Our teaching and contract laboratories strip solvents from small samples all day, and their old equipment is worn out.
We need a bench rotary evaporator with a heated water bath. Vacuum pump and chiller are already in place.

1. Supply 1,000 complete units a year.
2. Fit a bench space 950 mm wide and 420 mm deep, and stay under 800 mm high with everything raised. Dry mass up to 25 kg.
3. Take our 1 L pear-shaped flasks (29/42 ground socket, up to 136 mm across) and collect into our 1 L round flasks (35/20 spherical cup).
4. Turn the flask under vacuum at any speed from 30 to 200 rpm, with its axis adjustable from 20 to 25 degrees below level.
5. The bath works with 4 L of water and heats it from 20 to 90 °C within 25 minutes on 120 V mains. It comes away on its own for emptying.
6. Raise the flask clear of the bath's rim under power within 20 seconds. The lowest depth can be preset over at least 80 mm.
7. If the power fails, the flask stays where it is, and one person can raise it out of the water by hand.
8. Anything caught under the descending flask is pressed with no more than 150 N.
9. More sample can be drawn in without breaking the vacuum.
10. Whatever the sample touches withstands acetone and ethanol. The glassware comes off without tools, even when a joint has stuck, and can be autoclaved at 121 °C.
11. Whatever holds the two flasks on releases by hand with 20 N or less.
12. Connect to our hoses of 8 mm bore, with cooling water at up to 1 bar.
13. Stand without tipping on a 10 degree slope.
14. Housings are wiped with ethanol, and spilled bath water must not reach the electrics.

The designer's answer:

**Which half moves, and where the condenser goes**

Flask and bath have to part under power, so one of them must travel. Lifting the bath means a platform under at least 39 N of hot water, and the bath must also come away for emptying. I lift the head instead and leave the bath as a separate appliance. Its plinth nests in a cutout of the stand's base with 0.5 mm of play.

The condenser and its feed cock take 442 mm beyond the head. Stood upright on a head about 310 mm above the bench, and raised 130 mm, they would reach about 880 mm, against the 800 allowed. Laid along the flask's own axis they use width, which I have. The column is then the tallest thing, at 565 mm lowered and 695 mm raised.

**The lift**

I estimate the moving lift at 95 N. Half a litre in the flask and a full receiver add 15 N, and I size for 150 N. A belt or rack would need a brake to hold that without power. A 12 x 2 screw has a lead angle of 3.3 degrees, below the friction angle of 5.7 degrees even at a coefficient of 0.1, so it holds by itself. Raising takes 150 N x 5.5 mm x (0.06 + 0.2) = 0.21 N m of the gear motor's 0.5 N m. At 240 rpm the head climbs 8 mm/s.

The head's axis lies 145 mm in front of the two guide rods, so they see up to 22 N m. With the carriage at the top, about 350 mm above the sockets, 20 mm rods lean 0.4 mm. Rods of 12 mm would lean about 3 mm, which shows as a nodding flask. Four ball bushings guide the aluminium carriage on them.

A nut fixed to the bridge would let the motor drive the head down onto a hand. So the bronze nut only rests on the bridge and can rise 90 mm on two shoulder screws. Over that distance an obstacle bears the lift's weight and nothing more. The same freedom lets a person raise the head in a power cut. The screw is 290 mm long so that the nut stays on its thread all the way up.

An outer column of 144 mm tube, fixed to the carriage, rises over an inner one of 134 mm. At full lift they still overlap by 5 mm, and a tongue on the inner tube closes the outer one's notch. A block clamped through a slot in the inner column trips the lower limit switch, which presets the depth over 100 mm.

**Turning glass that holds a vacuum**

A motor beside the head would need a belt, pulleys and a cover. A hollow brushless motor sits round the axis, and the vapour tube passes through it in a steel sleeve on two 6006 bearings. Inside the sleeve three acetal bushes centre the 20 mm tube. Two 2 mm O-rings between them lie in a 1.7 mm gap, squeezed 15%, and grip it. A small bead on the tube is clamped between the bushes and a split bush under a screwed retainer, so the tube comes out with the retainer. A spring bolt pins the sleeve while that is undone.

The vacuum seal is a PTFE lip on the ground tube, at 0.26 m/s when the tube turns at 250 rpm. The lip points toward the drive, so outside air and a garter spring both press it on, and the spring stays out of the vapour. A weep hole drains what passes the lip before it reaches the bearing.

The head pivots on a 25 mm axle in a split jaw of the carriage, closed by a hand knob. A stop screw limits the slope to between 19 and 29 degrees. For feeding, a bored PTFE plug at the condenser's top is turned to line up with an inlet stub and draws liquid down a PTFE tube into the flask. A threaded ring behind the flask pushes a stuck joint apart.

**Four litres under a flask**

The pan is 234 mm across inside. Four litres stand 96 mm deep, 26 mm below the rim. Heating takes 4 kg x 4.19 kJ/kg K x 70 K = 1.17 MJ, which is 19.5 minutes at 1,000 W, before losses. The ring heater presses on the drawn pan through a 0.5 mm silicone pad of 3 W/m K. Over 205 cm² that costs 8 K; a dry gap would be uneven and hotter. An unbroken film covers the keys, and a clear pane behind it closes the display window.

**Making a thousand a year**

The base and head housing are sand-cast A356 with milled seats. Cast iron of the same shape would weigh 2.7 times as much. The columns and carriage are sawn from extrusion, which asks for one section along their length. Chassis, bridge and bath floor are laser-cut. Shell, cap, handle, condenser nut and nozzles are moulded, and need even walls and draft. The pan is deep drawn, with a 30 mm corner. Glass is worked on the lathe or blown in moulds, then ground at its joints. The feed plug is turned and drilled from PTFE bar, and two milled flats leave a grip. Motors, bearings, ball bushings, supplies, heater, relay and switches are bought. That all this can be had for 1,000 complete units a year isn't shown: makers and suppliers must confirm their capacity before release.

The stand is built upward: stabiliser plate, feet and rods on the base, then inner column, carriage with motor and screw, bridge and nut. The coupling's set screw is tightened only once the carriage hangs on its thrust bearing, so the gear motor bears no weight. Outer column, handle, head and cap follow, then the glass. The bath is built separately and slid in under the raised flask.

**Against the brief**

*Space and mass:* met on space, at 852 mm wide with the head at its flattest, 372 mm deep and 695 mm high. Mass is estimated at 18 kg, to be weighed.

*Flasks, hoses, feed:* met by the 29/42 cone, 35/20 ball, 9 mm barbs and cock. Tightness of the water joints at 1 bar is to be tested.

*Speed and slope:* the slope is met, at 19 to 29 degrees. The drive is laid out for up to 250 rpm; speed under load and vacuum tightness are to be tested.

*Bath:* 4 L only just fit at 21 degrees: the lowered flask brings cold water to about 6 mm below the rim, and heating to 90 °C takes up another 5 mm. At 25 degrees the bath overflows, so this need is missed. Fully tilted, the flask displaces an estimated 1.45 L and the pan holds 5.1 L to the brim, so until the pan is changed the user fills to 3 L, which is 3.1 L when hot, or sets the depth stop. The pan's floor must go down 20 mm: with 0.86 L more it holds 5.96 L against the 4.14 + 1.45 = 5.59 L of hot water and flask, to be checked fully tilted, though at flat slopes the flask dips less. Heating time is to be tested; losses have 5 minutes to spare. The bath slides out to the front once the flask is up.

*Lift:* met. The full stroke takes 16 seconds and clears the rim by about 10 mm at the steepest slope. The depth preset is met with 100 mm.

*Power cut:* met. The screw holds, and 90 mm by hand brings the flask out of the water even at the steepest slope, by about 15 mm with 4 L in the deeper pan, heated to 90 °C: the water then stands about 190 mm above the bench and the flask's lowest point 205 mm. It does not always clear the rim, so the bath may have to wait. Nothing latches the head up there, so it must be held or propped. A catch must hold it there and let go only when the head is lifted off it by hand.

*Pressing force:* about 110 N by estimate for the first 90 mm. It is missed if someone holds the down key against an obstacle for more than 11 seconds. The nut then meets its screw heads, and the motor adds 500 N mm / (5.5 mm x 0.26) = 350 N, and more on a well greased thread. A switch must block the downward drive whenever the nut is off the bridge.

*Materials and cleaning:* met for the liquid sample, which touches only borosilicate and PTFE. Vapour also meets the FFKM seals and a polypropylene nozzle, which withstand acetone and ethanol too. The glass comes off by hand and stands the autoclave. Only the flask's joint has a remover, and a glass feed cock that stuck could not be freed by hand. Its plug is therefore PTFE, which does not seize; its vacuum tightness is to be tested. Up to about 11 ml of condensate can stand in the condenser's neck.

*Release force:* the flask's clip is met at an estimated 10 N. The receiver's is missed at about 25 N, because I stiffened it to carry a full receiver. A clamp with a thumbscrew must replace it, and be tested with that load.

*Slope of 10 degrees:* to be tested. The steel stabiliser plate puts a foot 46 mm further out under the condenser's side.

*Wiping and spills:* ethanol is fine, but the ABS cap and knob must not be wiped with acetone. Spill protection is to be tested. The stand's panel would be open by 1.5 mm round its knob's shaft and over its whole display, so an O-ring on the shaft and a clear pane like the bath's close both.

**A head that drops, a bath that overflows**

The model below lacks four changes, and all four hold up its release: catch, nut switch, deeper pan and clamp. Each has something to be worked out first. The catch must let the powered lift pass freely. The nut switch sits on the fixed bridge and needs a lead that follows the lift to its board. With the pan 20 mm lower, the heater's terminals stand 64 mm above the bench and their lugs hang among the mains leads, which leave the inlet at 53 mm, so these must be laid anew. The clamp needs jaws that fit the ball joint.

design.py (build123d, millimetres) builds the pieces and their assembly, and ends with product, the parts list, where each made piece names the folder of its shop programs. Its other words: bodies: what moves as one, the first standing still; joins: how the copies of a body hold; joints: a tree, each at 0 in the pose drawn; stops: copies that meet at the end of a range; couples: gears, screws, belts and cables; followers: pushed along until they touch; order: each copy with the way it comes from, and how far; show: about six seconds of the product at work; carries: the load of its use; yearly: how many are made in a year; spec: the ratings, loads, sizes and flows of such a product; harnesses: wires and cables with their ends, holds and runs, cut to length; fills: oil, gas, sand, potting or vacuum in a vessel, not drawn. Part 1 of 3:

FILE: design.py
"""Rotary evaporator with a motor lift, diagonal condenser and 4 L water bath. The origin lies under the bath's centre."""
from functools import cache
from math import asin, cos, degrees, hypot, radians, sin, sqrt, tan

from build123d import *


UP = (Align.CENTER, Align.CENTER, Align.MIN)
DOWN = (Align.CENTER, Align.CENTER, Align.MAX)
CUT = Mode.SUBTRACT

# Base and stabiliser
FOOT_D, FOOT_H, DECK = 12, 4, 35
BASE_LEFT, BASE_RIGHT, BASE_REAR, BASE_WALL, BASE_DRAFT = -361, 60, 202, 5, 1.5
PLINTH_R, NEST_GAP = 169.5, 0.5
COLUMN_X, COLUMN_Y = -248, 125
COLLAR_TOP, SPIGOT_TOP, SPIGOT_R = 47, 56, 64.4
BASE_FEET = [(-351, -159.5), (-180, -159.5), (50, 192), (-351, 192)]
STABILISER_T, STABILISER_OUT, STABILISER_Y, TONGUE_Y = 10, 48, (102, 202), (110, 178)
STABILISER_SCREWS = [(-338, 122), (-338, 166)]

# Column: x and y from its axis, z from the bench
HOOD_R, HOOD_WALL, COLUMN_TOP, CAP_WALL = 72, 3, 565, 2.5
HOOD_IN, HOOD_TOP = HOOD_R - HOOD_WALL, COLUMN_TOP - CAP_WALL
PANEL_Y, PANEL_BOTTOM, PANEL_WALL, PANEL_DRAFT, FILM = -48, 475, 3, 0.6, 0.25
PANEL_HALF = sqrt(HOOD_R**2 - PANEL_Y**2)
STROKE = 130
INNER_R, INNER_WALL, INNER_TOP, TONGUE_TOP, TONGUE_W = 67, 3, 182, 208, 28
INNER_SEAT_D, INNER_SEAT_H, INNER_SCREW_Z, INNER_SCREW_ANGLES = 2 * SPIGOT_R + 0.2, 10, 51.5, (90, 210, 330)
STOP_Z, STOP_TRAVEL, STOP_SLOT, NOTCH_W, DOG_T, DOG_REACH = 64, 100, 8.4, 15, 12, 49.5
CAP_SCREW_Z, CAP_SCREW_ANGLES = 555, (60, 120)
GUSSET_X, GUSSET_FOOT, GUSSET_END, GUSSET_END_H = 50.9, 490, 42, 12
TIE_MOUNT_Z, TIE_MOUNT_H, TIE_MOUNT_ANGLES = 405, 4, (247, 305, 282)
INLET_Z, INLET_CUTOUT, INLET_WINDOW = 206, (47.4, 27.4), (52, 32)

# Lift, all of it
RAIL_Y, ROD_D, ROD_SOCKET, ROD_FOOT, ROD_BOSS_FOOT = 20, 20, 20.05, 28, 16
ROD_GROUND = ROD_D - 0.04  # hard chrome brings it to 20 h6
RODS = [(-42, RAIL_Y), (42, RAIL_Y)]
CARRIAGE_Z, CARRIAGE_H, CARRIAGE_BAR, CARRIAGE_SIDE, CARRIAGE_NOSE = 240, 70, 34, 54, -17
LUG_Y, ADJUSTER_D, ADJUSTER_L = HOOD_IN - 3, 8, 12  # the outer column seats on the carriage's front; two bushes are screwed out to meet it at the rear
CARRIAGE_TOP = CARRIAGE_Z + CARRIAGE_H
BRIDGE_Z, BRIDGE_T = CARRIAGE_TOP + STROKE, 10
BRIDGE_TOP = BRIDGE_Z + BRIDGE_T
LINER_D, LINER_H, WIRE_WELL_Y, WIRE_WELL_D = 28, 30, -7, 22  # H7 seats for KH2030 ball bushings
LEAD_Y, LEAD_D, LEAD_PITCH, LEAD_START, LEAD_SOCKET = 2, 12, 2, 260, 12.1
LEAD_HEAD_D, LEAD_FOOT, LEAD_HEAD_H, THRUST_T, THRUST_D, ACCESS_D = 22, 241, 33, 4, 27, 6
COUPLING_SCREW, CROSS_PIN = (Pos(LEAD_HEAD_D / 2, 0, z) * Rot(0, 90, 0) for z in (LEAD_FOOT + 8, LEAD_START + 7))
THRUST_FACE = LEAD_FOOT + LEAD_HEAD_H + THRUST_T
NUT_D, NUT_CHAMFER, NUT_FLANGE_D, NUT_FLANGE_H, NUT_POSTS = 17, 1.5, 36, 10, [(-9.2, 9.2), (9.2, 9.2)]
NUT_POST_H, NUT_POST_HOLE = 100, 6.5  # the nut is free to rise 90: the lift comes down by its weight alone, and can be raised by hand without power
LEAD_TOP = BRIDGE_TOP + NUT_POST_H  # the nut stays on the thread all the way up its posts
CHASSIS_T, CHASSIS_W, CHASSIS_FRONT, CHASSIS_REAR, CHASSIS_FEET = 3, 58, -48, 58, (69, 186)
CHASSIS_SCREWS = [(x, RAIL_Y + y) for x in (-21, 21) for y in (-10, 10)]
MOTOR_L, MOTOR_PILOT, MOTOR_SCREWS = 90.5, 16, [(x, LEAD_Y + y) for x, y in ((13, 0), (0, 13), (-13, 0), (0, -13))]
SUPPLY_Z, SUPPLY_SCREWS = 84, (100, 158)
EARTH_STUD, TIE_SLOTS = (-4, 192), [(-22, 190), (-22, 222)]  # x and z on the chassis' front leg
SWITCH_PITCH, SWITCH_REACH, SWITCH_TRAVEL = 9.5, 8.5, 2.5

# Tilt, arm and handle
SLOPE, PIVOT_X, PIVOT_Z, HUB_DROP, HUB_R, HUB_END = 21, -222, 271, 40, 30, 49.5
AXLE_X = PIVOT_X - COLUMN_X
AXLE_D, AXLE_BORE, AXLE_START, AXLE_END, HUB_WELL_D = 25, 15, 24, 107, 22
TILT_RANGE, TILT_STOP_Y, TILT_STOP_HOLE = (-2, 8), -25, 7.2
CLAMP_X, CLAMP_Y, CLAMP_Z, CLAMP_SPACER, CLAMP_STUD, CLAMP_HOLE = 47, -41, 300, 20, 50, 14
JAW_X, JAW_Y, JAW_SLOT, JAW_SLIT, JAW_HINGE = 30, -33.5, 6, 2, 4
SADDLE_Y, SADDLE_WALL, HOOD_SCREW_Z, KEY_LEAD_Z, KEY_LEAD_D = 50, 4.5, (250, 292), 189, 8
HANDLE_KNEE, HANDLE_LEAN, HANDLE_LENGTH, HANDLE_DEPTH = (3, 198), 22, 120, 16

# Head: z runs along the flask's axis toward the bath, x points down
BARREL_HALF, BARREL_R, BARREL_END_R, BARREL_BORE = 42, 48.5, 45, 70
SHIELD_T, SHIELD_SPIGOT, SHIELD_SCREW_R, SHIELD_SCREW_ANGLES = 5, 11, 39.5, (60, 180, 300)
BEARING_BORE, BEARING_D, BEARING_W, BEARING_Z, JOURNAL = 30, 55, 13, 31, 30.01  # sealed 6006 on k5 and in H7
STATOR_HALF, STATOR_STEP, ROTOR_BORE, GROOVE_R, GROOVE_W, GROOVE_END = 20, 67, 35, 36.5, 10, 4
LOCK_Z, LOCK_FACE, LOCK_TRAVEL, LOCK_COLLAR_R, LOCK_HOLE = 25, 46, 4, 20, 4.5
SLEEVE_END, GLAND_D, SLEEVE_THREAD, WEEP_D = 58, 23.4, (28, 1), 3
BUSH_D, BUSH_BORE, BUSH_H, CORD = GLAND_D - 0.06, 20.06, 15, 2
BEAD_Z, BEAD_W, BEAD_H, SPLIT_FLANGE_R, SPLIT_GAP = 43, 4, 0.8, 12.5, 2
SLEEVE_STEP = BEAD_Z - 3 * BUSH_H - 2 * CORD  # as tightened: squeezed 15% in the bore, each O-ring would be 2.2 wide
RETAINER_Z, RETAINER_SEAT, RETAINER_END, RETAINER_R, RETAINER_THREAD = 48.5, 61, 73, 25, (35, 2)
REMOVER_Z, REMOVER_END, REMOVER_R = 56.5, 74, 20.5
NUT_THREAD, BOSS_END, SEAL_SEAT, SEAL_T, SEAL_D, FLANGE_RING, FLANGE_CORD = (68, 2), -62, -54, 4, 52, 46, 1.5
LIP_R, LIP_Z = 10.6, -50.5  # the seal's spring groove
UNION_FACE, UNION_END, UNION_R, UNION_WALL, GARTER_D, GARTER_Z = -73, -51, 39, 3.5, 6, -66.5

# Glassware, in the head's frame
TUBE_R, TUBE_WALL, TUBE_MOUTH = 10, 2, -104
JOINT_Z, JOINT_R, JOINT_L = 85, 14.6, 42  # NS 29/42, taper 1:10
FLASK_Z, FLASK_R, GLASS_WALL = 252, 68, 2.2
JACKET_R, NECK_R, FLANGE_R, FLANGE_T, SHOULDER_Z, FUSE_Z, DOME_Z = 41, 22, 25.5, 5.1, -106, -200, -376
COCK_Z, COCK_R, COCK_L, COCK_PORT_Z, COCK_TURN = -474, 9.4, 38, -457, 130  # NS 19/38, taper 1:10
DRAIN_Z, DRAIN_DROP, DRAIN_R, BALL_R = -130, 78, 12, 17.5  # spherical joint 35/20
RECEIVER_DROP, RECEIVER_R, CUP_R = 110, 66.5, 21
COIL_Z, COIL_TURNS, COIL_PITCH, COIL_RADII, COIL_D, COIL_WALL, COIL_STUB = -168, 15, 13, (28, 16), 7, 1, 9
COIL_STAY_D, COIL_STAY_ANGLES = 4, (60, 150, 330)
PORTS = [(135, COIL_Z), (52, COIL_Z), (92, -369)]  # coolant in, coolant out, vacuum: angle and z
PORT_TOP, PORT_THREAD, NOZZLE_D, NOZZLE_FLANGE_D, NOZZLE_FLANGE = 57, (14, 2.5), 7.8, 12, 2  # GL14
GASKET_D, GASKET_BORE, GASKET_FREE, GASKET_T = 13.6, 6, 2, 1.6
FEED_D, FEED_WALL, FEED_START, FEED_END = 6, 1, -432, 135
FLASK_CLIP = dict(near=12.4, far=17, gap=9.1, bow=23, thick=2.5, tail=0)
BALL_CLIP = dict(near=12.3, far=14.2, gap=21.1, bow=17, thick=2.7, tail=9)
CLIP_T, CLIP_W, CLIP_SNAP, CLIP_RAMP, BOW_W = 2, 6.2, 1, 1.1, 6.4
CLIP_BOWS = [Rot(0, 0, a) for a in (90, 180, 270)]

# Bath
BATH_R, BATH_TOP, BATH_WALL, BATH_DRAFT = 129.5, 233, 3, 0.55
PAN_R, PAN_T, PAN_BOTTOM, PAN_CORNER, PAN_RIM_R, PAN_SKIRT = 117, 0.8, 110.5, 30, 129.6, 3.5
CONSOLE_HALF, CONSOLE_FOOT, CONSOLE_LEAN = 63, -165, 22
FLOOR_T, HEATER_D, HEATER_BORE, HEATER_T, HEATER_PAD, STUD_RELIEF, CUTOUT_AT = 1.5, 170, 50, 14.5, 0.5, 7, (35, 60)
FLOOR_TOP = FOOT_H + FLOOR_T
FLOOR_SCREWS = [(-152, -152), (152, -152), (-152, 0), (152, 0), (-76, 132), (76, 132)]
BATH_FEET = [(-135, -152), (135, -152), (-92, 121), (92, 121)]
PAN_STUDS = [(55 * cos(radians(a)), 55 * sin(radians(a))) for a in (30, 150, 270)]
RIM_STUDS = [(76 * cos(radians(a)), 76 * sin(radians(a))) for a in (90, 210, 330)]
POD_Y, POD_HALF, POD_TOP, BATH_INLET_Z = 138, 34, 84, 60
RELAY_AT, RELAY_PITCH, BATH_SUPPLY_AT, BATH_SUPPLY_PITCH, EARTH_AT = (85, 10), 47.6, (-85, 10), 60, (-35, 85)

# Controls: x and y on each panel, z out of it
BOARD_T, BOARD_DEPTH = 1.6, 11
CONTROL_BOARD, CONTROL_HOLES = (100, 70), [(x, y) for x in (-45, 45) for y in (-30, 30)]
SPEED_WINDOW, SPEED_KNOB = (-8, 6, 26, 14), (29, 9)
KNOB_SCREW = Pos(10, 0, 7) * Rot(0, 90, 0)
BATH_BOARD, BATH_HOLES = (104, 58), [(x, y) for x in (-47, 47) for y in (-24, 24)]
BATH_WINDOW, BATH_OVERLAY, BATH_FILM = (0, 13, 46, 13), (110, 66), 0.3
PANE_MARGIN = 3.5
BATH_KEYS = [(-38, -9, 21, 9), (0, -14, 18, 29), (38, -9, 17, 17)]  # timer, up and down, start: x, y, width, height
BATH_SWITCHES = [(-38, -9), (0, -7), (0, -21), (38, -9)]
KEY_TRAVEL, KEY_RISE = 0.3, 0.8

COLUMN = Pos(COLUMN_X, COLUMN_Y)
LEAD = Pos(0, LEAD_Y) * Rot(0, 0, -90)
HEAD = Pos(PIVOT_X, 0, PIVOT_Z) * Rot(0, 90 + SLOPE, 0) * Pos(-HUB_DROP, 0, 0)
DRAIN = Pos(0, 0, DRAIN_Z) * Rot(0, 90 - SLOPE, 0)
BALL = HEAD * DRAIN * Pos(0, 0, DRAIN_DROP)
AXLE = Pos(HUB_DROP, 0, 0) * Rot(-90, 0, 0)
PANEL = Pos(0, PANEL_Y, PANEL_BOTTOM) * Rot(90 - PANEL_DRAFT, 0, 0) * Pos(0, 43, 0)
CONSOLE = Pos(0, CONSOLE_FOOT, DECK) * Rot(90 - CONSOLE_LEAN, 0, 0) * Pos(0, 35, 0)
SPEED_PANE = PANEL * Pos(SPEED_WINDOW[0] - BATH_WINDOW[0], SPEED_WINDOW[1] - BATH_WINDOW[1])  # the bath's pane serves here too
CAP_HOLES = (PANEL, SPEED_WINDOW, CONTROL_HOLES, [(*SPEED_KNOB, 8.2, 8.2)])  # an O-ring seals the shaft in its 9 mm hole
CONSOLE_HOLES = (CONSOLE, BATH_WINDOW, BATH_HOLES, BATH_KEYS)
GRIP = Pos(0, *HANDLE_KNEE) * Rot(90 - HANDLE_LEAN, 0, 0)
KEY_PAD = GRIP * Pos(0, -27, 0)
LOWER_SWITCH = Pos(0, CHASSIS_FRONT, STOP_Z + DOG_T / 2 + SWITCH_REACH) * Rot(90, 0, 180)
UPPER_SWITCH = Pos(-8, CARRIAGE_NOSE, CARRIAGE_TOP - SWITCH_REACH) * Rot(90, 0, 0)
ACCESS = Pos(0, CARRIAGE_NOSE, COUPLING_SCREW.position.Z) * Rot(90, 0, 0)
JAW_SEAT = Pos(CLAMP_X, CLAMP_Y, CLAMP_Z) * Rot(0, 90, 0)
CARRIAGE_BOND, BRIDGE_BOND = Pos(-20, RAIL_Y + CARRIAGE_BAR / 2, CARRIAGE_TOP - 8) * Rot(-90, 0, 0), Pos(22, RAIL_Y + 6, BRIDGE_TOP)


def radial(angle, r, z):
    """A place at radius r whose z axis points outward."""
    return Rot(0, 0, angle) * Pos(r, 0, z) * Rot(0, 90, 0)


def at(place, x=0, y=0, z=0):
    return [round(v, 3) for v in (place * Pos(x, y, z)).position]


def way(place, x=0, y=0, z=1):
    return [round(v, 5) for v in (place * Pos(x, y, z)).position - place.position]


def section(points):
    """A closed outline. (u, v) is a corner, (u, v, R) a rounded corner, (u, v, um, vm) an arc through (um, vm)."""
    marks = []
    for i, p in enumerate(points):
        here = Vector(p[:2])
        if len(p) == 3:
            a, b = ((Vector(q[:2]) - here).normalized() for q in (points[i - 1], points[(i + 1) % len(points)]))
            half = radians(a.get_angle(b)) / 2
            marks += [(here + a * p[2] / tan(half), None), (here + b * p[2] / tan(half), here + (a + b).normalized() * p[2] * (1 / sin(half) - 1))]
        else:
            marks.append((here, Vector(p[2:]) if len(p) == 4 else None))
    ends = zip(marks[-1:] + marks, marks)
    return Face(Wire([Edge.make_line(a, b) if mid is None else Edge.make_three_point_arc(a, mid, b) for (a, _), (b, mid) in ends]))


def arc(r, z, start, end):
    """Profile points on a sphere about z, between two angles from +z."""
    a, mid, b = ((round(r * sin(radians(t)), 6), z + r * cos(radians(t))) for t in (start, (start + end) / 2, end))
    return [a, b + mid]


def turned(points):
    """An (r, z) outline revolved about z."""
    with BuildPart() as body:
        with BuildSketch(Plane.XZ):
            add(section(points))
        revolve()
    return body.part


def filled(profile):
    """All that lies between an open profile and the axis."""
    return turned([(0, profile[0][1])] * (profile[0][0] > 0) + profile + [(0, profile[-1][1])] * (profile[-1][0] > 0))


def ring(outside, bore, z0, z1):
    return turned([(bore / 2, z0), (outside / 2, z0), (outside / 2, z1), (bore / 2, z1)])


def across(points, half):
    """A (y, z) outline extruded to both sides of x = 0."""
    with BuildPart() as body:
        with BuildSketch(Plane.YZ):
            add(section(points))
        extrude(amount=half, both=True)
    return body.part


def oval(width, height):
    with BuildSketch() as shape:
        if width == height:
            Circle(width / 2)
        else:
            SlotOverall(max(width, height), min(width, height), rotation=90 * (height > width))
    return shape.sketch


# ---------------------------------------------------------------- stand

def base_plan(inset):
    r, right = PLINTH_R + NEST_GAP + inset, BASE_RIGHT - inset
    left, front, rear = BASE_LEFT + inset, inset - PLINTH_R, BASE_REAR - inset
    with BuildSketch() as plan:
        add(section([(left, front), (-r, front), (-r, 0), (right, sqrt(r**2 - right**2), 0, r), (right, rear), (left, rear)]))
        fillet([v for v in plan.vertices() if abs(v.Y) > 1], 4.5)
    return plan.sketch


def base_room(stock=0):
    """The hollow under the base, with its bosses and ribs."""
    ceiling = DECK - BASE_WALL
    with BuildPart() as room:
        with BuildSketch(Plane.XY.offset(FOOT_H)):
            add(base_plan(BASE_WALL))
        extrude(amount=ceiling - FOOT_H, taper=BASE_DRAFT)
        fillet(room.edges().group_by(Axis.Z)[-1], 3)
        with Locations(COLUMN):
            add(filled([(57, ceiling), (56, SPIGOT_TOP - 7.5, 3), (0, SPIGOT_TOP - 7.5)]))
            with Locations(*RODS):
                add(filled([(15.5, ROD_BOSS_FOOT - stock), (17, SPIGOT_TOP)]), mode=CUT)
        with Locations(*BASE_FEET):
            add(filled([(8, FOOT_H), (9, DECK)]), mode=CUT)
        with Locations(*STABILISER_SCREWS):
            add(filled([(8, FOOT_H + STABILISER_T - stock), (9, DECK)]), mode=CUT)
        with Locations(((BASE_LEFT - PLINTH_R) / 2, -60), ((BASE_LEFT - PLINTH_R) / 2, 40)):
            add(across([(-2, 16), (2, 16), (2.6, DECK), (-2.6, DECK)], 110), mode=CUT)
    return room.part


def base_body(stock=0):
    with BuildPart() as base:
        with BuildSketch(Plane.XY.offset(FOOT_H)):
            add(base_plan(0))
        extrude(amount=DECK - FOOT_H, taper=BASE_DRAFT)
        fillet(base.edges().group_by(Axis.Z)[-1], 3)
        with Locations(COLUMN):
            add(filled([(HOOD_R + 1.2, DECK - 1), (HOOD_R, COLLAR_TOP), *[(HOOD_R - stock / 10, COLLAR_TOP + stock)] * (stock > 0),
                        (SPIGOT_R + 1.2 * stock, COLLAR_TOP + stock), (SPIGOT_R + stock, SPIGOT_TOP)]))
    return base.part


def make_base():
    with BuildPart() as base:
        add(base_body())
        add(base_room(), mode=CUT)
        with Locations(COLUMN), Locations(*RODS):
            add(filled([(4.5, FOOT_H), (4.5, ROD_FOOT), (ROD_SOCKET / 2, ROD_FOOT), (ROD_SOCKET / 2, SPIGOT_TOP)]), mode=CUT)
        with Locations([COLUMN * radial(a, SPIGOT_R, INNER_SCREW_Z) for a in INNER_SCREW_ANGLES]):
            Cylinder(1.5, 9, align=DOWN, mode=CUT)
        with Locations([(x, y, FOOT_H + STABILISER_T) for x, y in STABILISER_SCREWS]):
            Cylinder(3, 13, align=UP, mode=CUT)
        with Locations((BASE_LEFT, sum(TONGUE_Y) / 2, FOOT_H)):
            Box(16, TONGUE_Y[1] - TONGUE_Y[0] + 2, STABILISER_T, align=UP, mode=CUT)
    return base.part


def stabiliser_plan():
    (front, rear), (near, far), edge = STABILISER_Y, TONGUE_Y, BASE_LEFT - 1
    with BuildSketch() as plan:
        add(section([(edge - STABILISER_OUT, front, 35), (edge, front), (edge, near), (edge + 38, near, 5), (edge + 38, far, 5), (edge, far), (edge, rear), (edge - STABILISER_OUT, rear, 3)]))
    return plan.sketch


def make_stabiliser():
    with BuildPart() as plate:
        extrude(stabiliser_plan(), STABILISER_T)
        with Locations(*STABILISER_SCREWS), Locations(Rot(180, 0, 0)):
            CounterSinkHole(3.3, 6.72, counter_sink_angle=90)
    return plate.part


def make_guide_rod():
    r = ROD_GROUND / 2
    return turned([(0, ROD_FOOT + 20), (4, ROD_FOOT + 20), (4, ROD_FOOT), (r - 1, ROD_FOOT), (r, ROD_FOOT + 1),
                   (r, BRIDGE_Z - 1), (r - 1, BRIDGE_Z), (4, BRIDGE_Z), (4, BRIDGE_Z - 20), (0, BRIDGE_Z - 20)])


def tongue_relief():
    """What is milled off the inner column's top. The tongue that is left closes the outer column's notch at full lift."""
    with BuildSketch() as relief:
        Circle(INNER_R + 14)
        with Locations((0, -INNER_R - 10)):
            RectangleRounded(TONGUE_W, 50, 2, mode=CUT)
        fillet(relief.vertices().group_by(Axis.Y)[0], 10.5)
    return relief.sketch


def stop_slot():
    """The dog's key meets its round corners at each end of the travel."""
    with BuildSketch() as slot:
        RectangleRounded(STOP_SLOT, STOP_TRAVEL + DOG_T + 3.1, 2.5)
    return slot.sketch


def make_inner_column():
    with BuildPart() as tube:
        add(ring(2 * INNER_R, 2 * (INNER_R - INNER_WALL), COLLAR_TOP, TONGUE_TOP))
        add(ring(INNER_SEAT_D, 0, COLLAR_TOP, COLLAR_TOP + INNER_SEAT_H), mode=CUT)
        with BuildSketch(Plane.XY.offset(INNER_TOP)):
            add(tongue_relief())
        extrude(amount=TONGUE_TOP - INNER_TOP, mode=CUT)
        with BuildSketch(Plane.XZ), Locations((0, STOP_Z + STOP_TRAVEL / 2)):
            add(stop_slot())
        extrude(amount=INNER_R, mode=CUT)
        with Locations([radial(a, INNER_R, INNER_SCREW_Z) for a in INNER_SCREW_ANGLES]):
            CounterSinkHole(1.7, 3.36, 5, 90)
    return tube.part


def dog_plan():
    with BuildSketch() as plan:
        Circle(INNER_R - INNER_WALL)
        with Locations((0, -DOG_REACH - 10)):
            Rectangle(30, 20, mode=Mode.INTERSECT)
        with Locations((0, INNER_WALL - INNER_R)):
            Rectangle(STOP_SLOT - 0.4, 2 * INNER_WALL - 1.2)  # key that rides in the slot
    return plan.sketch


def make_stop_dog():
    with BuildPart() as dog:
        extrude(dog_plan(), DOG_T)
        with Locations(radial(270, INNER_R, DOG_T / 2)):
            Hole(3, 20)
    return dog.part


def make_stop_knob():
    """z = 0 bears on the inner column; a hexagon bolt is moulded in."""
    with BuildPart() as knob:
        with BuildSketch(Plane.XY.offset(6)):
            Circle(14)
            with PolarLocations(14.5, 24, 7.5):
                Circle(1.2, mode=CUT)
        extrude(amount=9, taper=1)
        add(turned([(6.7, 6), (11, 6), (10.8, 12), (6.9, 12)]), mode=CUT)
        add(filled([(6.5, 0), (6.7, 6)]))
        with Locations((0, 0, 8)):
            add(make_stop_bolt(), mode=CUT)
    return knob.part


def carriage_plan():
    with BuildSketch() as plan:
        with Locations((0, RAIL_Y)):
            SlotCenterToCenter(RODS[1][0] - RODS[0][0], CARRIAGE_BAR)
        add(section([(7, RAIL_Y), (7, -HOOD_R), (CARRIAGE_SIDE, -HOOD_R), (CARRIAGE_SIDE, RAIL_Y)]))
        add(section([(-20, RAIL_Y), (-20, CARRIAGE_NOSE, 2), (20, CARRIAGE_NOSE), (20, RAIL_Y)]))
        with Locations((0, (RAIL_Y + LUG_Y) / 2)):
            Rectangle(18, LUG_Y - RAIL_Y)
        Circle(HOOD_IN, mode=Mode.INTERSECT)
        with Locations((AXLE_X, WIRE_WELL_Y)):
            Circle(WIRE_WELL_D / 2, mode=CUT)
    return plan.sketch


def make_carriage():
    with BuildPart() as carriage:
        with BuildSketch(Plane.XY.offset(CARRIAGE_Z)):
            add(carriage_plan())
            with Locations(*RODS):
                Circle(LINER_D / 2, mode=CUT)
            with Locations((0, LEAD_Y)):
                Circle(LEAD_D / 2 + 0.25, mode=CUT)
        extrude(amount=CARRIAGE_H)
        with Locations((0, LEAD_Y, THRUST_FACE)):
            Cylinder(THRUST_D / 2, CARRIAGE_H, align=DOWN, mode=CUT)
        with Locations(ACCESS):
            Hole(ACCESS_D / 2, 10)  # for the coupling's set screw
        with Locations([(x, y, CARRIAGE_Z) for x, y in CHASSIS_SCREWS]):
            Hole(2, 12)
        with Locations(Pos(AXLE_X, WIRE_WELL_Y, PIVOT_Z) * Rot(90, 0, 0)):
            Cylinder(AXLE_D / 2, HOOD_R, align=UP, mode=CUT)
        with BuildSketch(Plane.XZ.offset(-JAW_Y - JAW_SLIT / 2)):  # the tilt clamp's jaw, hinged at its foot
            with Locations((JAW_X + JAW_SLOT / 2, CARRIAGE_TOP)):
                SlotOverall(2 * (CARRIAGE_H - JAW_HINGE), JAW_SLOT, rotation=90)
            with Locations((CLAMP_X + 10, CLAMP_Z + 5)):
                RectangleRounded(20, 30, JAW_SLOT / 2)
        extrude(amount=HOOD_R, mode=CUT)
        with Locations((JAW_X, JAW_Y, CARRIAGE_Z)):
            Box(CARRIAGE_SIDE, JAW_SLIT, CARRIAGE_H, align=Align.MIN, mode=CUT)
        with Locations(JAW_SEAT):
            Hole(4.5, CLAMP_X - JAW_X - 1)
            Hole(4, CLAMP_X)
        with Locations(Pos(CARRIAGE_SIDE, TILT_STOP_Y, PIVOT_Z) * Rot(0, 90, 0)):
            Hole(2.5, 20)
        for z in HOOD_SCREW_Z:
            with Locations(Pos(AXLE_X, -64, z) * Rot(90, 0, 0)):
                Hole(2, 14)
            with Locations(radial(90, LUG_Y, z)):
                Hole(ADJUSTER_D / 2, ADJUSTER_L + 2)
        with Locations(CARRIAGE_BOND):
            Hole(2, 9)
        with Locations(UPPER_SWITCH), GridLocations(SWITCH_PITCH, 0, 2, 1):
            Hole(1, 5)
    return carriage.part


def bridge_plan():
    with BuildSketch() as plan:
        with Locations((0, RAIL_Y)):
            RectangleRounded(108, 32, 12)
        with Locations((0, LEAD_Y)):
            RectangleRounded(28, 54, 3)
            Circle(NUT_D / 2 + 0.2, mode=CUT)
        with Locations(*RODS):
            Circle(4.5, mode=CUT)
    return plan.sketch


def make_bridge():
    with BuildPart() as bridge:
        extrude(bridge_plan(), BRIDGE_T)
        with Locations((0, LEAD_Y)), Locations(*NUT_POSTS):
            Hole(2.5)
        with Locations(Pos(0, 0, -BRIDGE_Z) * BRIDGE_BOND):
            Hole(2)
    return bridge.part


def make_lift_nut():
    with BuildPart() as nut:
        add(ring(NUT_FLANGE_D, LEAD_D, 0, NUT_FLANGE_H))
        add(ring(NUT_D, LEAD_D, 1 - BRIDGE_T, 0))
        chamfer(nut.faces().sort_by(Axis.Z)[0].outer_wire().edges(), NUT_CHAMFER)  # leads it back into the bridge
        with Locations(*NUT_POSTS):
            Hole(NUT_POST_HOLE / 2)
    return nut.part


def make_lead_screw():  # rolled 12 x 2 thread
    with BuildPart() as screw:
        add(ring(LEAD_D, 0, LEAD_START, LEAD_TOP))
        with Locations(CROSS_PIN):
            Hole(2)
    return screw.part


def make_screw_coupling():
    with BuildPart() as coupling:
        add(ring(LEAD_HEAD_D, 6, LEAD_FOOT, LEAD_FOOT + LEAD_HEAD_H))
        add(ring(LEAD_SOCKET, 0, LEAD_START, LEAD_TOP), mode=CUT)
        with Locations(COUPLING_SCREW):
            Hole(2, LEAD_HEAD_D / 2)
        with Locations(CROSS_PIN):
            Hole(2)
    return coupling.part


def make_chassis():
    t, (front_foot, rear_foot) = CHASSIS_T, CHASSIS_FEET
    with BuildPart() as chassis:
        add(across([(CHASSIS_FRONT, front_foot), (CHASSIS_FRONT + t, front_foot), (CHASSIS_FRONT + t, CARRIAGE_Z - t, t), (CHASSIS_REAR - t, CARRIAGE_Z - t, t),
                    (CHASSIS_REAR - t, rear_foot), (CHASSIS_REAR, rear_foot), (CHASSIS_REAR, CARRIAGE_Z, 2 * t), (CHASSIS_FRONT, CARRIAGE_Z, 2 * t)], CHASSIS_W / 2))
        with BuildSketch(Plane.XY.offset(CARRIAGE_Z)):
            add(chassis_top_holes())
        extrude(amount=-t, mode=CUT)
        with BuildSketch(Plane.XZ):
            add(chassis_front_holes())
        extrude(amount=HOOD_R, mode=CUT)
        with Locations(LOWER_SWITCH), GridLocations(SWITCH_PITCH, 0, 2, 1):
            Hole(1, t)
        with Locations([(x, y, CARRIAGE_Z) for x, y in MOTOR_SCREWS]):
            CounterSinkHole(1.7, 3.36, t, 90)
        with Locations((0, CHASSIS_REAR, INLET_Z)):
            Box(INLET_CUTOUT[0], 3 * t, INLET_CUTOUT[1], mode=CUT)
    return chassis.part


def chassis_top_holes():
    with BuildSketch() as holes:
        for places, d in (([(0, LEAD_Y)], MOTOR_PILOT + 0.3), (CHASSIS_SCREWS, 4.5)):
            with Locations(*places):
                Circle(d / 2)
    return holes.sketch


def chassis_front_holes():
    with BuildSketch() as holes:
        for places, d in (([(0, z) for z in SUPPLY_SCREWS], 3.4), ([EARTH_STUD], 4)):
            with Locations(*places):
                Circle(d / 2)
        with Locations(*TIE_SLOTS):
            SlotOverall(8, 4, rotation=90)
    return holes.sketch


def panel_window(gap=0):
    """The opening in the outer column that the cap's face fills, seen from the front; it runs out above the tube."""
    half, centre = PANEL_HALF - gap, PANEL_BOTTOM - PANEL_Y
    with BuildSketch() as window:
        with Locations((0, centre + 50)):
            SlotCenterToCenter(100, 2 * (HOOD_R - gap), rotation=90)
        add(section([(-half, HOOD_TOP + 8), (1.3 - half, centre - 80), (half - 1.3, centre - 80), (half, HOOD_TOP + 8)]), mode=Mode.INTERSECT)
        fillet([v for v in window.vertices() if abs(v.X) > 1], 7)
    return window.sketch


def make_outer_column():
    with BuildPart() as hood:
        add(ring(2 * HOOD_R, 2 * HOOD_IN, COLLAR_TOP, HOOD_TOP))
        with BuildSketch(Plane.XZ):
            add(panel_window())
            with Locations((0, COLLAR_TOP)):
                SlotCenterToCenter(2 * (STOP_Z - COLLAR_TOP), NOTCH_W, rotation=90)
            for z, d in ((PIVOT_Z, AXLE_D + 2), (KEY_LEAD_Z, KEY_LEAD_D), *[(z, 4.5) for z in HOOD_SCREW_Z]):
                with Locations((AXLE_X, z)):
                    Circle(d / 2)
        extrude(amount=HOOD_R + 1, mode=CUT)
        with BuildSketch(Plane.XZ):
            with Locations((0, INLET_Z)):
                RectangleRounded(*INLET_WINDOW, 4)
            with Locations([(0, z) for z in HOOD_SCREW_Z]):
                Circle(2.25)
        extrude(amount=-HOOD_R - 1, mode=CUT)
        with BuildSketch(Plane.YZ):
            with Locations((CLAMP_Y, CLAMP_Z)):
                Circle(CLAMP_HOLE / 2)
            with Locations((TILT_STOP_Y, PIVOT_Z)):
                Circle(5)
        extrude(amount=HOOD_R, mode=CUT)
        with Locations([radial(a, HOOD_R, CAP_SCREW_Z) for a in CAP_SCREW_ANGLES]):
            Hole(1.7, 5)
    return hood.part


def cap_face(depth, run):
    """Side view of the panel and the scoop under it, at a depth behind the face."""
    lean = (HOOD_TOP - PANEL_BOTTOM) * tan(radians(PANEL_DRAFT))
    return [(PANEL_Y + depth + lean, HOOD_TOP), (PANEL_Y + depth, PANEL_BOTTOM), (PANEL_Y + depth - run, PANEL_BOTTOM - run)]


def cap_gussets():
    """Two cheeks, flush with the panel's edges, brace it against the lid's skirt."""
    top, draft = cap_face(PANEL_WALL / 2, 0)[0], tan(radians(PANEL_DRAFT))
    foot = GUSSET_X + (HOOD_TOP - GUSSET_FOOT) * draft
    with BuildPart() as gussets:
        with BuildSketch(Plane.XZ):
            add(panel_window(0.2))
            add(section([(-GUSSET_X, HOOD_TOP), (-foot, GUSSET_FOOT), (foot, GUSSET_FOOT), (GUSSET_X, HOOD_TOP)]), mode=CUT)
        extrude(amount=HOOD_R, both=True)
        add(across([top, (top[0], GUSSET_FOOT), (GUSSET_END, HOOD_TOP - GUSSET_END_H), (GUSSET_END, HOOD_TOP)], HOOD_R), mode=Mode.INTERSECT)
    return gussets.part


def cap_moulding():
    with BuildPart() as cap:
        with BuildSketch(Plane.XZ):
            add(panel_window(0.2))
        extrude(amount=HOOD_R + 1)
        add(across(cap_face(0, 30) + cap_face(PANEL_WALL, 30)[::-1], HOOD_R), mode=Mode.INTERSECT)
        with BuildPart():
            add(turned([(HOOD_IN - 3.4, HOOD_TOP), (HOOD_IN - 3.2, HOOD_TOP - 14), (HOOD_IN - 0.55, HOOD_TOP - 14), (HOOD_IN - 0.4, HOOD_TOP)]))
            split(bisect_by=Plane((0, -20, HOOD_TOP), z_dir=(0, 1, 0.1)))
            with BuildSketch(Plane.XY.offset(HOOD_TOP - 13)), Locations([Rot(0, 0, a) * Pos(HOOD_IN - 4.3, 0) for a in CAP_SCREW_ANGLES]):
                Rectangle(8, 6)  # screw bosses
            extrude(amount=13, taper=-0.6)
            add(filled([(HOOD_R, HOOD_TOP), (HOOD_R - 0.05, COLUMN_TOP, 1), (0, COLUMN_TOP)]))
            split(bisect_by=Plane(PANEL), keep=Keep.BOTTOM)
        add(cap_gussets())
        add(panel_holes(*CAP_HOLES), mode=CUT)
        add(pane_seat(SPEED_PANE, PANEL_DRAFT), mode=CUT)
    return cap.part


def panel_holes(place, window, screws, keys):
    """Display window, key holes and countersinks of a control panel. A slide draws them along -y, so they are lengthened by the panel's lean."""
    _, out, up = way(place)
    slip = -PANEL_WALL * up / out
    with BuildPart() as holes:
        for x, y, width, height, radius in [(*window[:2], window[2] + 3.6, window[3] + 3.6, 0.6), *[(x, y, w + 0.8, h + 0.8, min(w, h) / 2) for x, y, w, h in keys],
                                            *[(x, y, 3.6, 3.6, 1.5) for x, y in screws]]:
            for depth, shift, draft in ((0, -slip / 2, 0), (PANEL_WALL, slip / 2, 0.15)):
                with BuildSketch(Plane(place).offset(-depth)), Locations((x, y + shift)):
                    RectangleRounded(width - draft, height + slip - draft, radius)
            loft()
        with Locations(place), Locations(*screws):
            add(filled([(1.4, -1.96), (3.36, 0)]))
    return holes.part


def make_column_cap():
    with BuildPart() as cap:
        add(cap_moulding())
        with Locations([radial(a, HOOD_IN, CAP_SCREW_Z) for a in CAP_SCREW_ANGLES]):
            Hole(1.15, 10)
    return cap.part


def speed_overlay_plan():
    low, high = PANEL_BOTTOM + 0.5 - PANEL.position.Z, COLUMN_TOP - 1 - PANEL.position.Z
    with BuildSketch() as plan:
        with Locations((0, (low + high) / 2)):
            RectangleRounded(104, high - low, 1)
        with Locations(SPEED_WINDOW[:2]):
            Rectangle(*SPEED_WINDOW[2:], mode=CUT)
        with Locations(SPEED_KNOB):
            Circle(3.5, mode=CUT)  # keeps the O-ring in
    return plan.sketch


def make_speed_overlay():
    with BuildPart() as overlay:
        extrude(speed_overlay_plan(), FILM)
    return overlay.part


def speed_knob_moulding():
    with BuildPart() as knob:
        add(filled([(15, 0), (14.9, 2), (11.5, 4, 2), (10.5, 13, 2), (0, 13)]))
        with BuildPart(mode=CUT):
            add(turned([(5, 0), (12, 0), (9.4, 2), (8.5, 11), (5.2, 11)]))
            with Locations((8, 0)):
                add(across([(-2, 0), (2, 0), (2.15, 11), (-2.15, 11)], 8), mode=CUT)  # web for the set screw
        add(d_shaft(6.3, 0, 10, draft=0.5), mode=CUT)
    return knob.part


def make_speed_knob():
    with BuildPart() as knob:
        add(speed_knob_moulding())
        with Locations(KNOB_SCREW):
            Hole(1, 9)
    return knob.part


def d_shaft(d, z0, z1, draft=0):
    """A 6 mm D shaft, flat toward +x."""
    with BuildPart() as shaft:
        with BuildSketch(Plane.XY.offset(z0)):
            Circle(d / 2)
            split(bisect_by=Plane.YZ.offset(d / 2 - 1), keep=Keep.BOTTOM)
        extrude(amount=z1 - z0, taper=draft)
    return shaft.part


def handle_side(inset):
    """Side view of saddle, arm and grip. With an inset it is their hollow, open to the back and below."""
    def grip(down, deep):
        return tuple(at(GRIP, 0, -down, -deep)[1:])
    tip, elbow = HANDLE_LENGTH + 20, grip(9, HANDLE_DEPTH + inset)
    return [(100, 310), (SADDLE_Y + inset, 310), (SADDLE_Y + inset, HANDLE_KNEE[1] - inset + 0.7), (*grip(0.7 * inset, inset), 2.5 if inset else 4),
            grip(HANDLE_LENGTH - 0.3 * inset, inset), grip(tip, 9 + 1.1 * inset), grip(tip, HANDLE_DEPTH + inset), elbow, (100, elbow[1] + 1)]


def handle_body(inset):
    with BuildPart() as body:
        with BuildSketch(Plane.XZ.offset(-90)):
            r, top, tip = HUB_R + 0.4 - inset, 12.5 - inset, 15.5 - inset
            add(section([(-r, PIVOT_Z), (-r, 175), (r, 175), (r, PIVOT_Z), (0, PIVOT_Z + r)]))
            with Locations((0, PIVOT_Z)):
                Circle(r)
        extrude(amount=90 - SADDLE_Y - inset, taper=0.6)
        with BuildSketch(Plane.XZ.offset(-90)):
            add(section([(-top, 205), (-tip, 66 + inset, tip - 1), (tip, 66 + inset, tip - 1), (top, 205)]))
        extrude(amount=140, taper=0.6)
        add(across(handle_side(inset), 40), mode=Mode.INTERSECT)
    return body.part


def make_handle():
    """Built about x = 0 at the tilt axle."""
    with BuildPart() as handle:
        add(handle_body(0))
        add(handle_body(SADDLE_WALL), mode=CUT)
        with Locations([Pos(0, SADDLE_Y, z) * Rot(90, 0, 0) for z in HOOD_SCREW_Z]):
            add(filled([(4.5, -14), (4.9, -1)]))
            add(filled([(2.25, -15), (2.4, -2.08), (4.48, 0)]), mode=CUT)
        with Locations(Pos(0, SADDLE_Y, PIVOT_Z) * Rot(90, 0, 0)):
            Hole(AXLE_D / 2 + 0.5, SADDLE_WALL + 1)
        with Locations(KEY_PAD.position), Locations(Rot(90, 0, 0)):
            add(filled([(4.8, -9), (5.1, 5)]), mode=CUT)
        with Locations((-AXLE_X, COLUMN_Y)):
            Cylinder(HOOD_R, COLUMN_TOP, align=UP, mode=CUT)
    return handle.part


# ---------------------------------------------------------------- head

def housing_casting(stock=0):
    end = BARREL_HALF + stock
    with BuildPart() as housing:
        add(filled([(BARREL_END_R, -BARREL_HALF), (BARREL_END_R, BARREL_HALF, BARREL_R, 0)]))
        if stock:
            with BuildPart():
                add(ring(2 * BARREL_END_R, 0, -end, end))
                add(across([(0, -end), (50, 1 - end), (50, end - 1), (0, end), (-50, end - 1), (-50, 1 - end)], 50), mode=Mode.INTERSECT)
        with Locations(AXLE):
            add(filled([*arc(HUB_R, 0, 180, 90), (HUB_R - 1.5 * (HUB_END + stock) / HUB_END, HUB_END + stock)]))
    return housing.part


SPINDLE_LOCK = radial(90, LOCK_FACE, LOCK_Z)
LOCK_HOLES = [radial(a, LOCK_COLLAR_R, LOCK_Z) for a in range(0, 360, 90)]
SHIELD_SCREWS = [Rot(0, 0, a) * Pos(SHIELD_SCREW_R, 0) * Rot(flip, 0, 0) for flip in (0, 180) for a in SHIELD_SCREW_ANGLES]


def make_head_housing():
    with BuildPart() as housing:
        add(housing_casting())
        Hole(STATOR_STEP / 2)
        add(ring(BARREL_BORE, 0, -STATOR_HALF, BARREL_HALF), mode=CUT)
        with BuildSketch(Plane.XY.offset(GROOVE_END)), Locations((GROOVE_R / 2, 0)):
            SlotCenterToCenter(GROOVE_R, GROOVE_W)  # takes the motor's leads past the stator to the hub
        extrude(amount=BARREL_HALF, mode=CUT)
        with Locations(AXLE):
            add(filled([(HUB_WELL_D / 2, -8), (HUB_WELL_D / 2, AXLE_START), (AXLE_D / 2, AXLE_START), (AXLE_D / 2, HUB_END)]), mode=CUT)
        with Locations(SPINDLE_LOCK):
            add(filled([(4, -14), (4, 0), (7, 0), (7, 4)]), mode=CUT)
        with Locations(SHIELD_SCREWS), Locations((0, 0, BARREL_HALF)):
            Hole(1.5, 10)
    return housing.part


TILT_HOLE = radial(-90 - SLOPE - sum(TILT_RANGE) / 2, AXLE_D / 2, COLUMN_Y + TILT_STOP_Y)
AXLE_OUT = [(12, AXLE_START), (12.53, AXLE_START + 1), (12.53, HUB_END), (12.47, HUB_END + 0.5), (12.47, AXLE_END - 1), (12, AXLE_END)]


def make_tilt_axle():
    with BuildPart() as axle:
        add(turned([*AXLE_OUT, (AXLE_BORE / 2, AXLE_END), (AXLE_BORE / 2, AXLE_START)]))
        with Locations(TILT_HOLE):
            Hole(TILT_STOP_HOLE / 2, 8)
    return axle.part


# Turned profiles (r, z), each listed with z rising
SEAT_R, SEAT_Z, SPIGOT_Z, SHIELD_Z = BEARING_D / 2 + 0.01, BEARING_Z + BEARING_W, BARREL_HALF - SHIELD_SPIGOT, BARREL_HALF + SHIELD_T
SEAL_SHIELD_OUT = [(32.5, BOSS_END), (34, BOSS_END + 1.5), (34, -SHIELD_Z - 4), (32.5, -SHIELD_Z - 4), (32.5, -SHIELD_Z), (46, -SHIELD_Z, 3),
                   (46, -BARREL_HALF), (STATOR_STEP / 2 - 0.02, -BARREL_HALF), (STATOR_STEP / 2 - 0.02, -SPIGOT_Z - 1), (STATOR_STEP / 2 - 0.5, -SPIGOT_Z)]
SEAL_SHIELD_IN = [(SEAL_D / 2, BOSS_END), (SEAL_D / 2, SEAL_SEAT), (13, SEAL_SEAT), (13, -SEAT_Z - 3), (24.5, -SEAT_Z - 3),
                  (24.5, -SEAT_Z - 0.2), (SEAT_R, -SEAT_Z - 0.2), (SEAT_R, -SPIGOT_Z - 1), (SEAT_R + 0.5, -SPIGOT_Z)]
WEEP_HOLE = radial(0, 46, -BARREL_HALF - SHIELD_T / 2)
END_SHIELD_OUT = [(34.5, SPIGOT_Z), (34.97, SPIGOT_Z + 1), (34.97, BARREL_HALF), (BARREL_END_R, BARREL_HALF), (BARREL_END_R, SHIELD_Z, 1.5), (43, SHIELD_Z)]
END_SHIELD_IN = [(SEAT_R + 0.5, SPIGOT_Z), (SEAT_R, SPIGOT_Z + 1), (SEAT_R, SEAT_Z), (24.5, SEAT_Z), (24.5, SEAT_Z + 1), (16, SEAT_Z + 1), (16, SHIELD_Z)]
SLEEVE_OUT = [(14.5, -SEAT_Z - 1), (JOURNAL / 2, -SEAT_Z), (JOURNAL / 2, -BEARING_Z), (17.47, -BEARING_Z), (17.47, STATOR_HALF), (LOCK_COLLAR_R, STATOR_HALF),
              (LOCK_COLLAR_R, BEARING_Z - 1), (17.5, BEARING_Z - 1), (17.5, BEARING_Z), (JOURNAL / 2, BEARING_Z), (JOURNAL / 2, SEAT_Z),
              (14, SEAT_Z + 2), (14, SLEEVE_END - 0.8), (13.2, SLEEVE_END)]
SLEEVE_IN = [(10.5, -SEAT_Z - 1), (10.5, SLEEVE_STEP), (GLAND_D / 2, SLEEVE_STEP), (GLAND_D / 2, SLEEVE_END - 1.5), (GLAND_D / 2 + 0.5, SLEEVE_END)]
SEAL_FACE = SEAL_SEAT - SEAL_T
SEAL_STEP = SEAL_FACE + 0.84 * FLANGE_CORD
SEAL_OUT = [(FLANGE_RING / 2, SEAL_FACE), (FLANGE_RING / 2, SEAL_STEP), (SEAL_D / 2 - 0.1, SEAL_STEP), (SEAL_D / 2 - 0.1, SEAL_SEAT), (LIP_R + 1.2, SEAL_SEAT), (LIP_R + 0.5, LIP_Z - 2),
            (LIP_R + 0.5, LIP_Z - 1), (LIP_R, LIP_Z - 1), (LIP_R, LIP_Z + 1), (LIP_R + 0.5, LIP_Z + 1), (LIP_R + 0.5, LIP_Z + 2)]
SEAL_IN = [(12.5, SEAL_FACE), (TUBE_R - 0.04, LIP_Z - 1), (TUBE_R - 0.04, LIP_Z + 2)]
SPLIT_Z = BEAD_Z + BEAD_W - BEAD_H / 4
SPLIT_OUT = [(BUSH_D / 2 - 0.4, SPLIT_Z), (BUSH_D / 2, SPLIT_Z + 0.6), (BUSH_D / 2, RETAINER_SEAT - 2), (SPLIT_FLANGE_R, RETAINER_SEAT - 2), (SPLIT_FLANGE_R, RETAINER_SEAT)]
SPLIT_IN = [(BUSH_BORE / 2 + BEAD_H, SPLIT_Z), (BUSH_BORE / 2, BEAD_Z + BEAD_W), (BUSH_BORE / 2, RETAINER_SEAT - 2), (TUBE_R + BEAD_H + 0.1, RETAINER_SEAT)]


def make_seal_shield():
    with BuildPart() as shield:
        add(turned(SEAL_SHIELD_OUT + SEAL_SHIELD_IN[::-1]))
        with Locations(SHIELD_SCREWS[3:]), Locations((0, 0, SHIELD_Z)):
            Hole(1.7)
            add(filled([(1.7, -1.66), (3.36, 0)]), mode=CUT)
        with Locations(WEEP_HOLE):
            Hole(WEEP_D / 2, 24)  # drains what passes the lip, ahead of the bearing
    return shield.part


def make_end_shield():
    with BuildPart() as shield:
        add(turned(END_SHIELD_OUT + END_SHIELD_IN[::-1]))
        with Locations(SHIELD_SCREWS[:3]), Locations((0, 0, SHIELD_Z)):
            CounterSinkHole(1.7, 3.36, counter_sink_angle=90)
    return shield.part


def make_sleeve():
    with BuildPart() as sleeve:
        add(turned(SLEEVE_OUT + SLEEVE_IN[::-1]))
        with Locations(LOCK_HOLES):
            Hole(LOCK_HOLE / 2, LOCK_TRAVEL)
    return sleeve.part


def make_vacuum_seal():
    """The lip points to the drive, so that the air outside and a garter spring press it on the tube."""
    return turned(SEAL_OUT + SEAL_IN[::-1])


def make_gland_bush():
    return ring(BUSH_D, BUSH_BORE, 0, BUSH_H)


def make_split_bush():
    """Springs over the vapour tube's bead. In the sleeve it cannot open, and the retainer clamps the bead through it."""
    with BuildPart() as bush:
        add(turned(SPLIT_OUT + SPLIT_IN[::-1]))
        with Locations((TUBE_R, 0, SPLIT_Z)):
            Box(TUBE_R, SPLIT_GAP, RETAINER_SEAT - SPLIT_Z, align=UP, mode=CUT)
    return bush.part


def make_retainer():
    inside, outside, lip = SLEEVE_THREAD[0] / 2, RETAINER_THREAD[0] / 2, TUBE_R + BEAD_H + 0.3
    with BuildPart() as retainer:
        with BuildSketch(Plane.XY.offset(RETAINER_Z)):
            RegularPolygon(RETAINER_R, 12)
        extrude(amount=REMOVER_Z - RETAINER_Z, taper=1)
        add(ring(2 * outside, 0, REMOVER_Z, RETAINER_END))
        add(filled([(inside, RETAINER_Z), (inside, RETAINER_SEAT), (lip, RETAINER_SEAT), (lip + 0.1, RETAINER_SEAT + 3), (13.8, RETAINER_SEAT + 3), (14, RETAINER_END)]), mode=CUT)
        add(turned([(outside, RETAINER_Z), (RETAINER_R - 3.5, RETAINER_Z), (RETAINER_R - 3.7, REMOVER_Z - 3), (outside + 0.2, REMOVER_Z - 3)]), mode=CUT)
    return retainer.part


def make_flask_remover():
    r = RETAINER_THREAD[0] / 2
    return turned([(r, REMOVER_Z), (REMOVER_R, REMOVER_Z), (REMOVER_R - 0.3, REMOVER_END + 2, 1), (16.2, REMOVER_END + 2), (16.2, REMOVER_END), (r, REMOVER_END)])

def make_condenser_nut():
    r, ceiling = NUT_THREAD[0] / 2, UNION_FACE + UNION_WALL
    with BuildPart() as nut:
        with BuildSketch(Plane.XY.offset(UNION_END)):
            RegularPolygon(UNION_R, 12, rotation=15)
        extrude(amount=UNION_FACE - UNION_END, taper=1)
        add(filled([(UNION_R - 4, UNION_FACE), (UNION_R + 1, UNION_FACE + 5), (UNION_R + 1, UNION_END)]), mode=Mode.INTERSECT)
        add(filled([(FLANGE_R + 1.5, UNION_FACE), (FLANGE_R + 0.4, UNION_FACE + 1), (FLANGE_R + 0.4, ceiling - 0.35), (r - 3.5, ceiling + 4.25), (r, ceiling + 4.25), (r, UNION_END)]), mode=CUT)
        add(turned([(30.5, UNION_FACE), (33, UNION_FACE), (32.8, UNION_FACE + 3.5), (30.7, UNION_FACE + 3.5)]), mode=CUT)
    return nut.part


# ---------------------------------------------------------------- glassware
# Each vessel is an outer and an inner profile; stock is what the grinder takes off.

def blown(profiles, arms=()):
    """A vessel and its side arms, each arm as (place, outer, inner)."""
    with BuildPart() as glass:
        for side, mode in ((0, Mode.ADD), (1, CUT)):
            add(filled(profiles[side]), mode=mode)
            for place, *arm in arms:
                with Locations(place):
                    add(filled(arm[side]), mode=mode)
    return glass.part


def taper(r, z, length):
    return [(r, z), (r - length / 20, z + length)]


def tube_shank(stock=0):
    """The vapour tube up to its bead, with a lead-in for the O-rings and the seal's lip."""
    return [(TUBE_R - 0.8 + stock, TUBE_MOUTH), (TUBE_R + stock, TUBE_MOUTH + 3), (TUBE_R + stock, BEAD_Z + stock)]


def vapour_tube_profiles(stock=0):
    bore, shoulder, end = TUBE_R - TUBE_WALL, RETAINER_END - 1, JOINT_Z + JOINT_L
    return ([*tube_shank(stock), (TUBE_R + BEAD_H, BEAD_Z + BEAD_H), (TUBE_R + BEAD_H, BEAD_Z + BEAD_W - BEAD_H / 4), (TUBE_R + stock, BEAD_Z + BEAD_W - stock / 4),
             (TUBE_R + stock, shoulder - 2), (TUBE_R + 0.45, shoulder), (12, shoulder + 2), (12, JOINT_Z - 5), (15.5, JOINT_Z - 5, 1.5),
             (15.5, JOINT_Z - 2), (JOINT_R + stock, JOINT_Z - 1), *taper(JOINT_R + stock, JOINT_Z, JOINT_L)],
            [(bore, TUBE_MOUTH - 1), (bore, shoulder, 3), (10, shoulder + 4, 3), (10, JOINT_Z - 5, 3), (12, JOINT_Z, 3), (10, end + 1)])


def flask_profiles(stock=0):
    end = JOINT_Z + JOINT_L
    return ([(18.5, JOINT_Z), (19, JOINT_Z + 1), (19, JOINT_Z + 4.5, 1), (16.8, JOINT_Z + 4.5), (16, end + 3, 10), (47, end + 52, 220), *arc(FLASK_R, FLASK_Z, 108.6, 0)],
            [(JOINT_R - stock + 0.05, JOINT_Z - 1), (JOINT_R - stock - JOINT_L / 20, end), (13.9, end + 3.8), (45, end + 53, 218), *arc(FLASK_R - GLASS_WALL, FLASK_Z, 108.6, 0)])


def receiver_profiles(stock=0):
    """z = 0 is the centre of the ball joint, z runs down."""
    return ([*arc(CUP_R, 0, 87, 36), (12, 19), (12, 34, 14), *arc(RECEIVER_R, RECEIVER_DROP, 140, 0)],
            [*arc(BALL_R - stock, 0, 90, 35), (9.8, 35, 16), *arc(RECEIVER_R - GLASS_WALL, RECEIVER_DROP, 140, 0)])


def drain_arm(stock=0):
    return (DRAIN, [(24, 22), (24, 37, 6), (DRAIN_R, 52, 10), (DRAIN_R, DRAIN_DROP - 6.5), (BALL_R - 1, DRAIN_DROP - 6.5), *arc(BALL_R + stock, DRAIN_DROP, 100, 40)],
            [(21.8, 21), (21.8, 36, 5), (DRAIN_R - 2.2, 51, 10), (DRAIN_R - 2.2, DRAIN_DROP - 5), (14, DRAIN_DROP - 1, 3), (10, DRAIN_DROP + 11), (10, DRAIN_DROP + BALL_R)])


def port_arm(angle, z):
    r = PORT_THREAD[0] / 2
    return (radial(angle, 0, z), [(r + 2.5, JACKET_R - 1.5), (r, JACKET_R + 1.5, 4), (r, PORT_TOP)],
            [(2.5, JACKET_R - 4), (2.5, JACKET_R + 1), (4, JACKET_R + 3), (4, PORT_TOP + 1)])
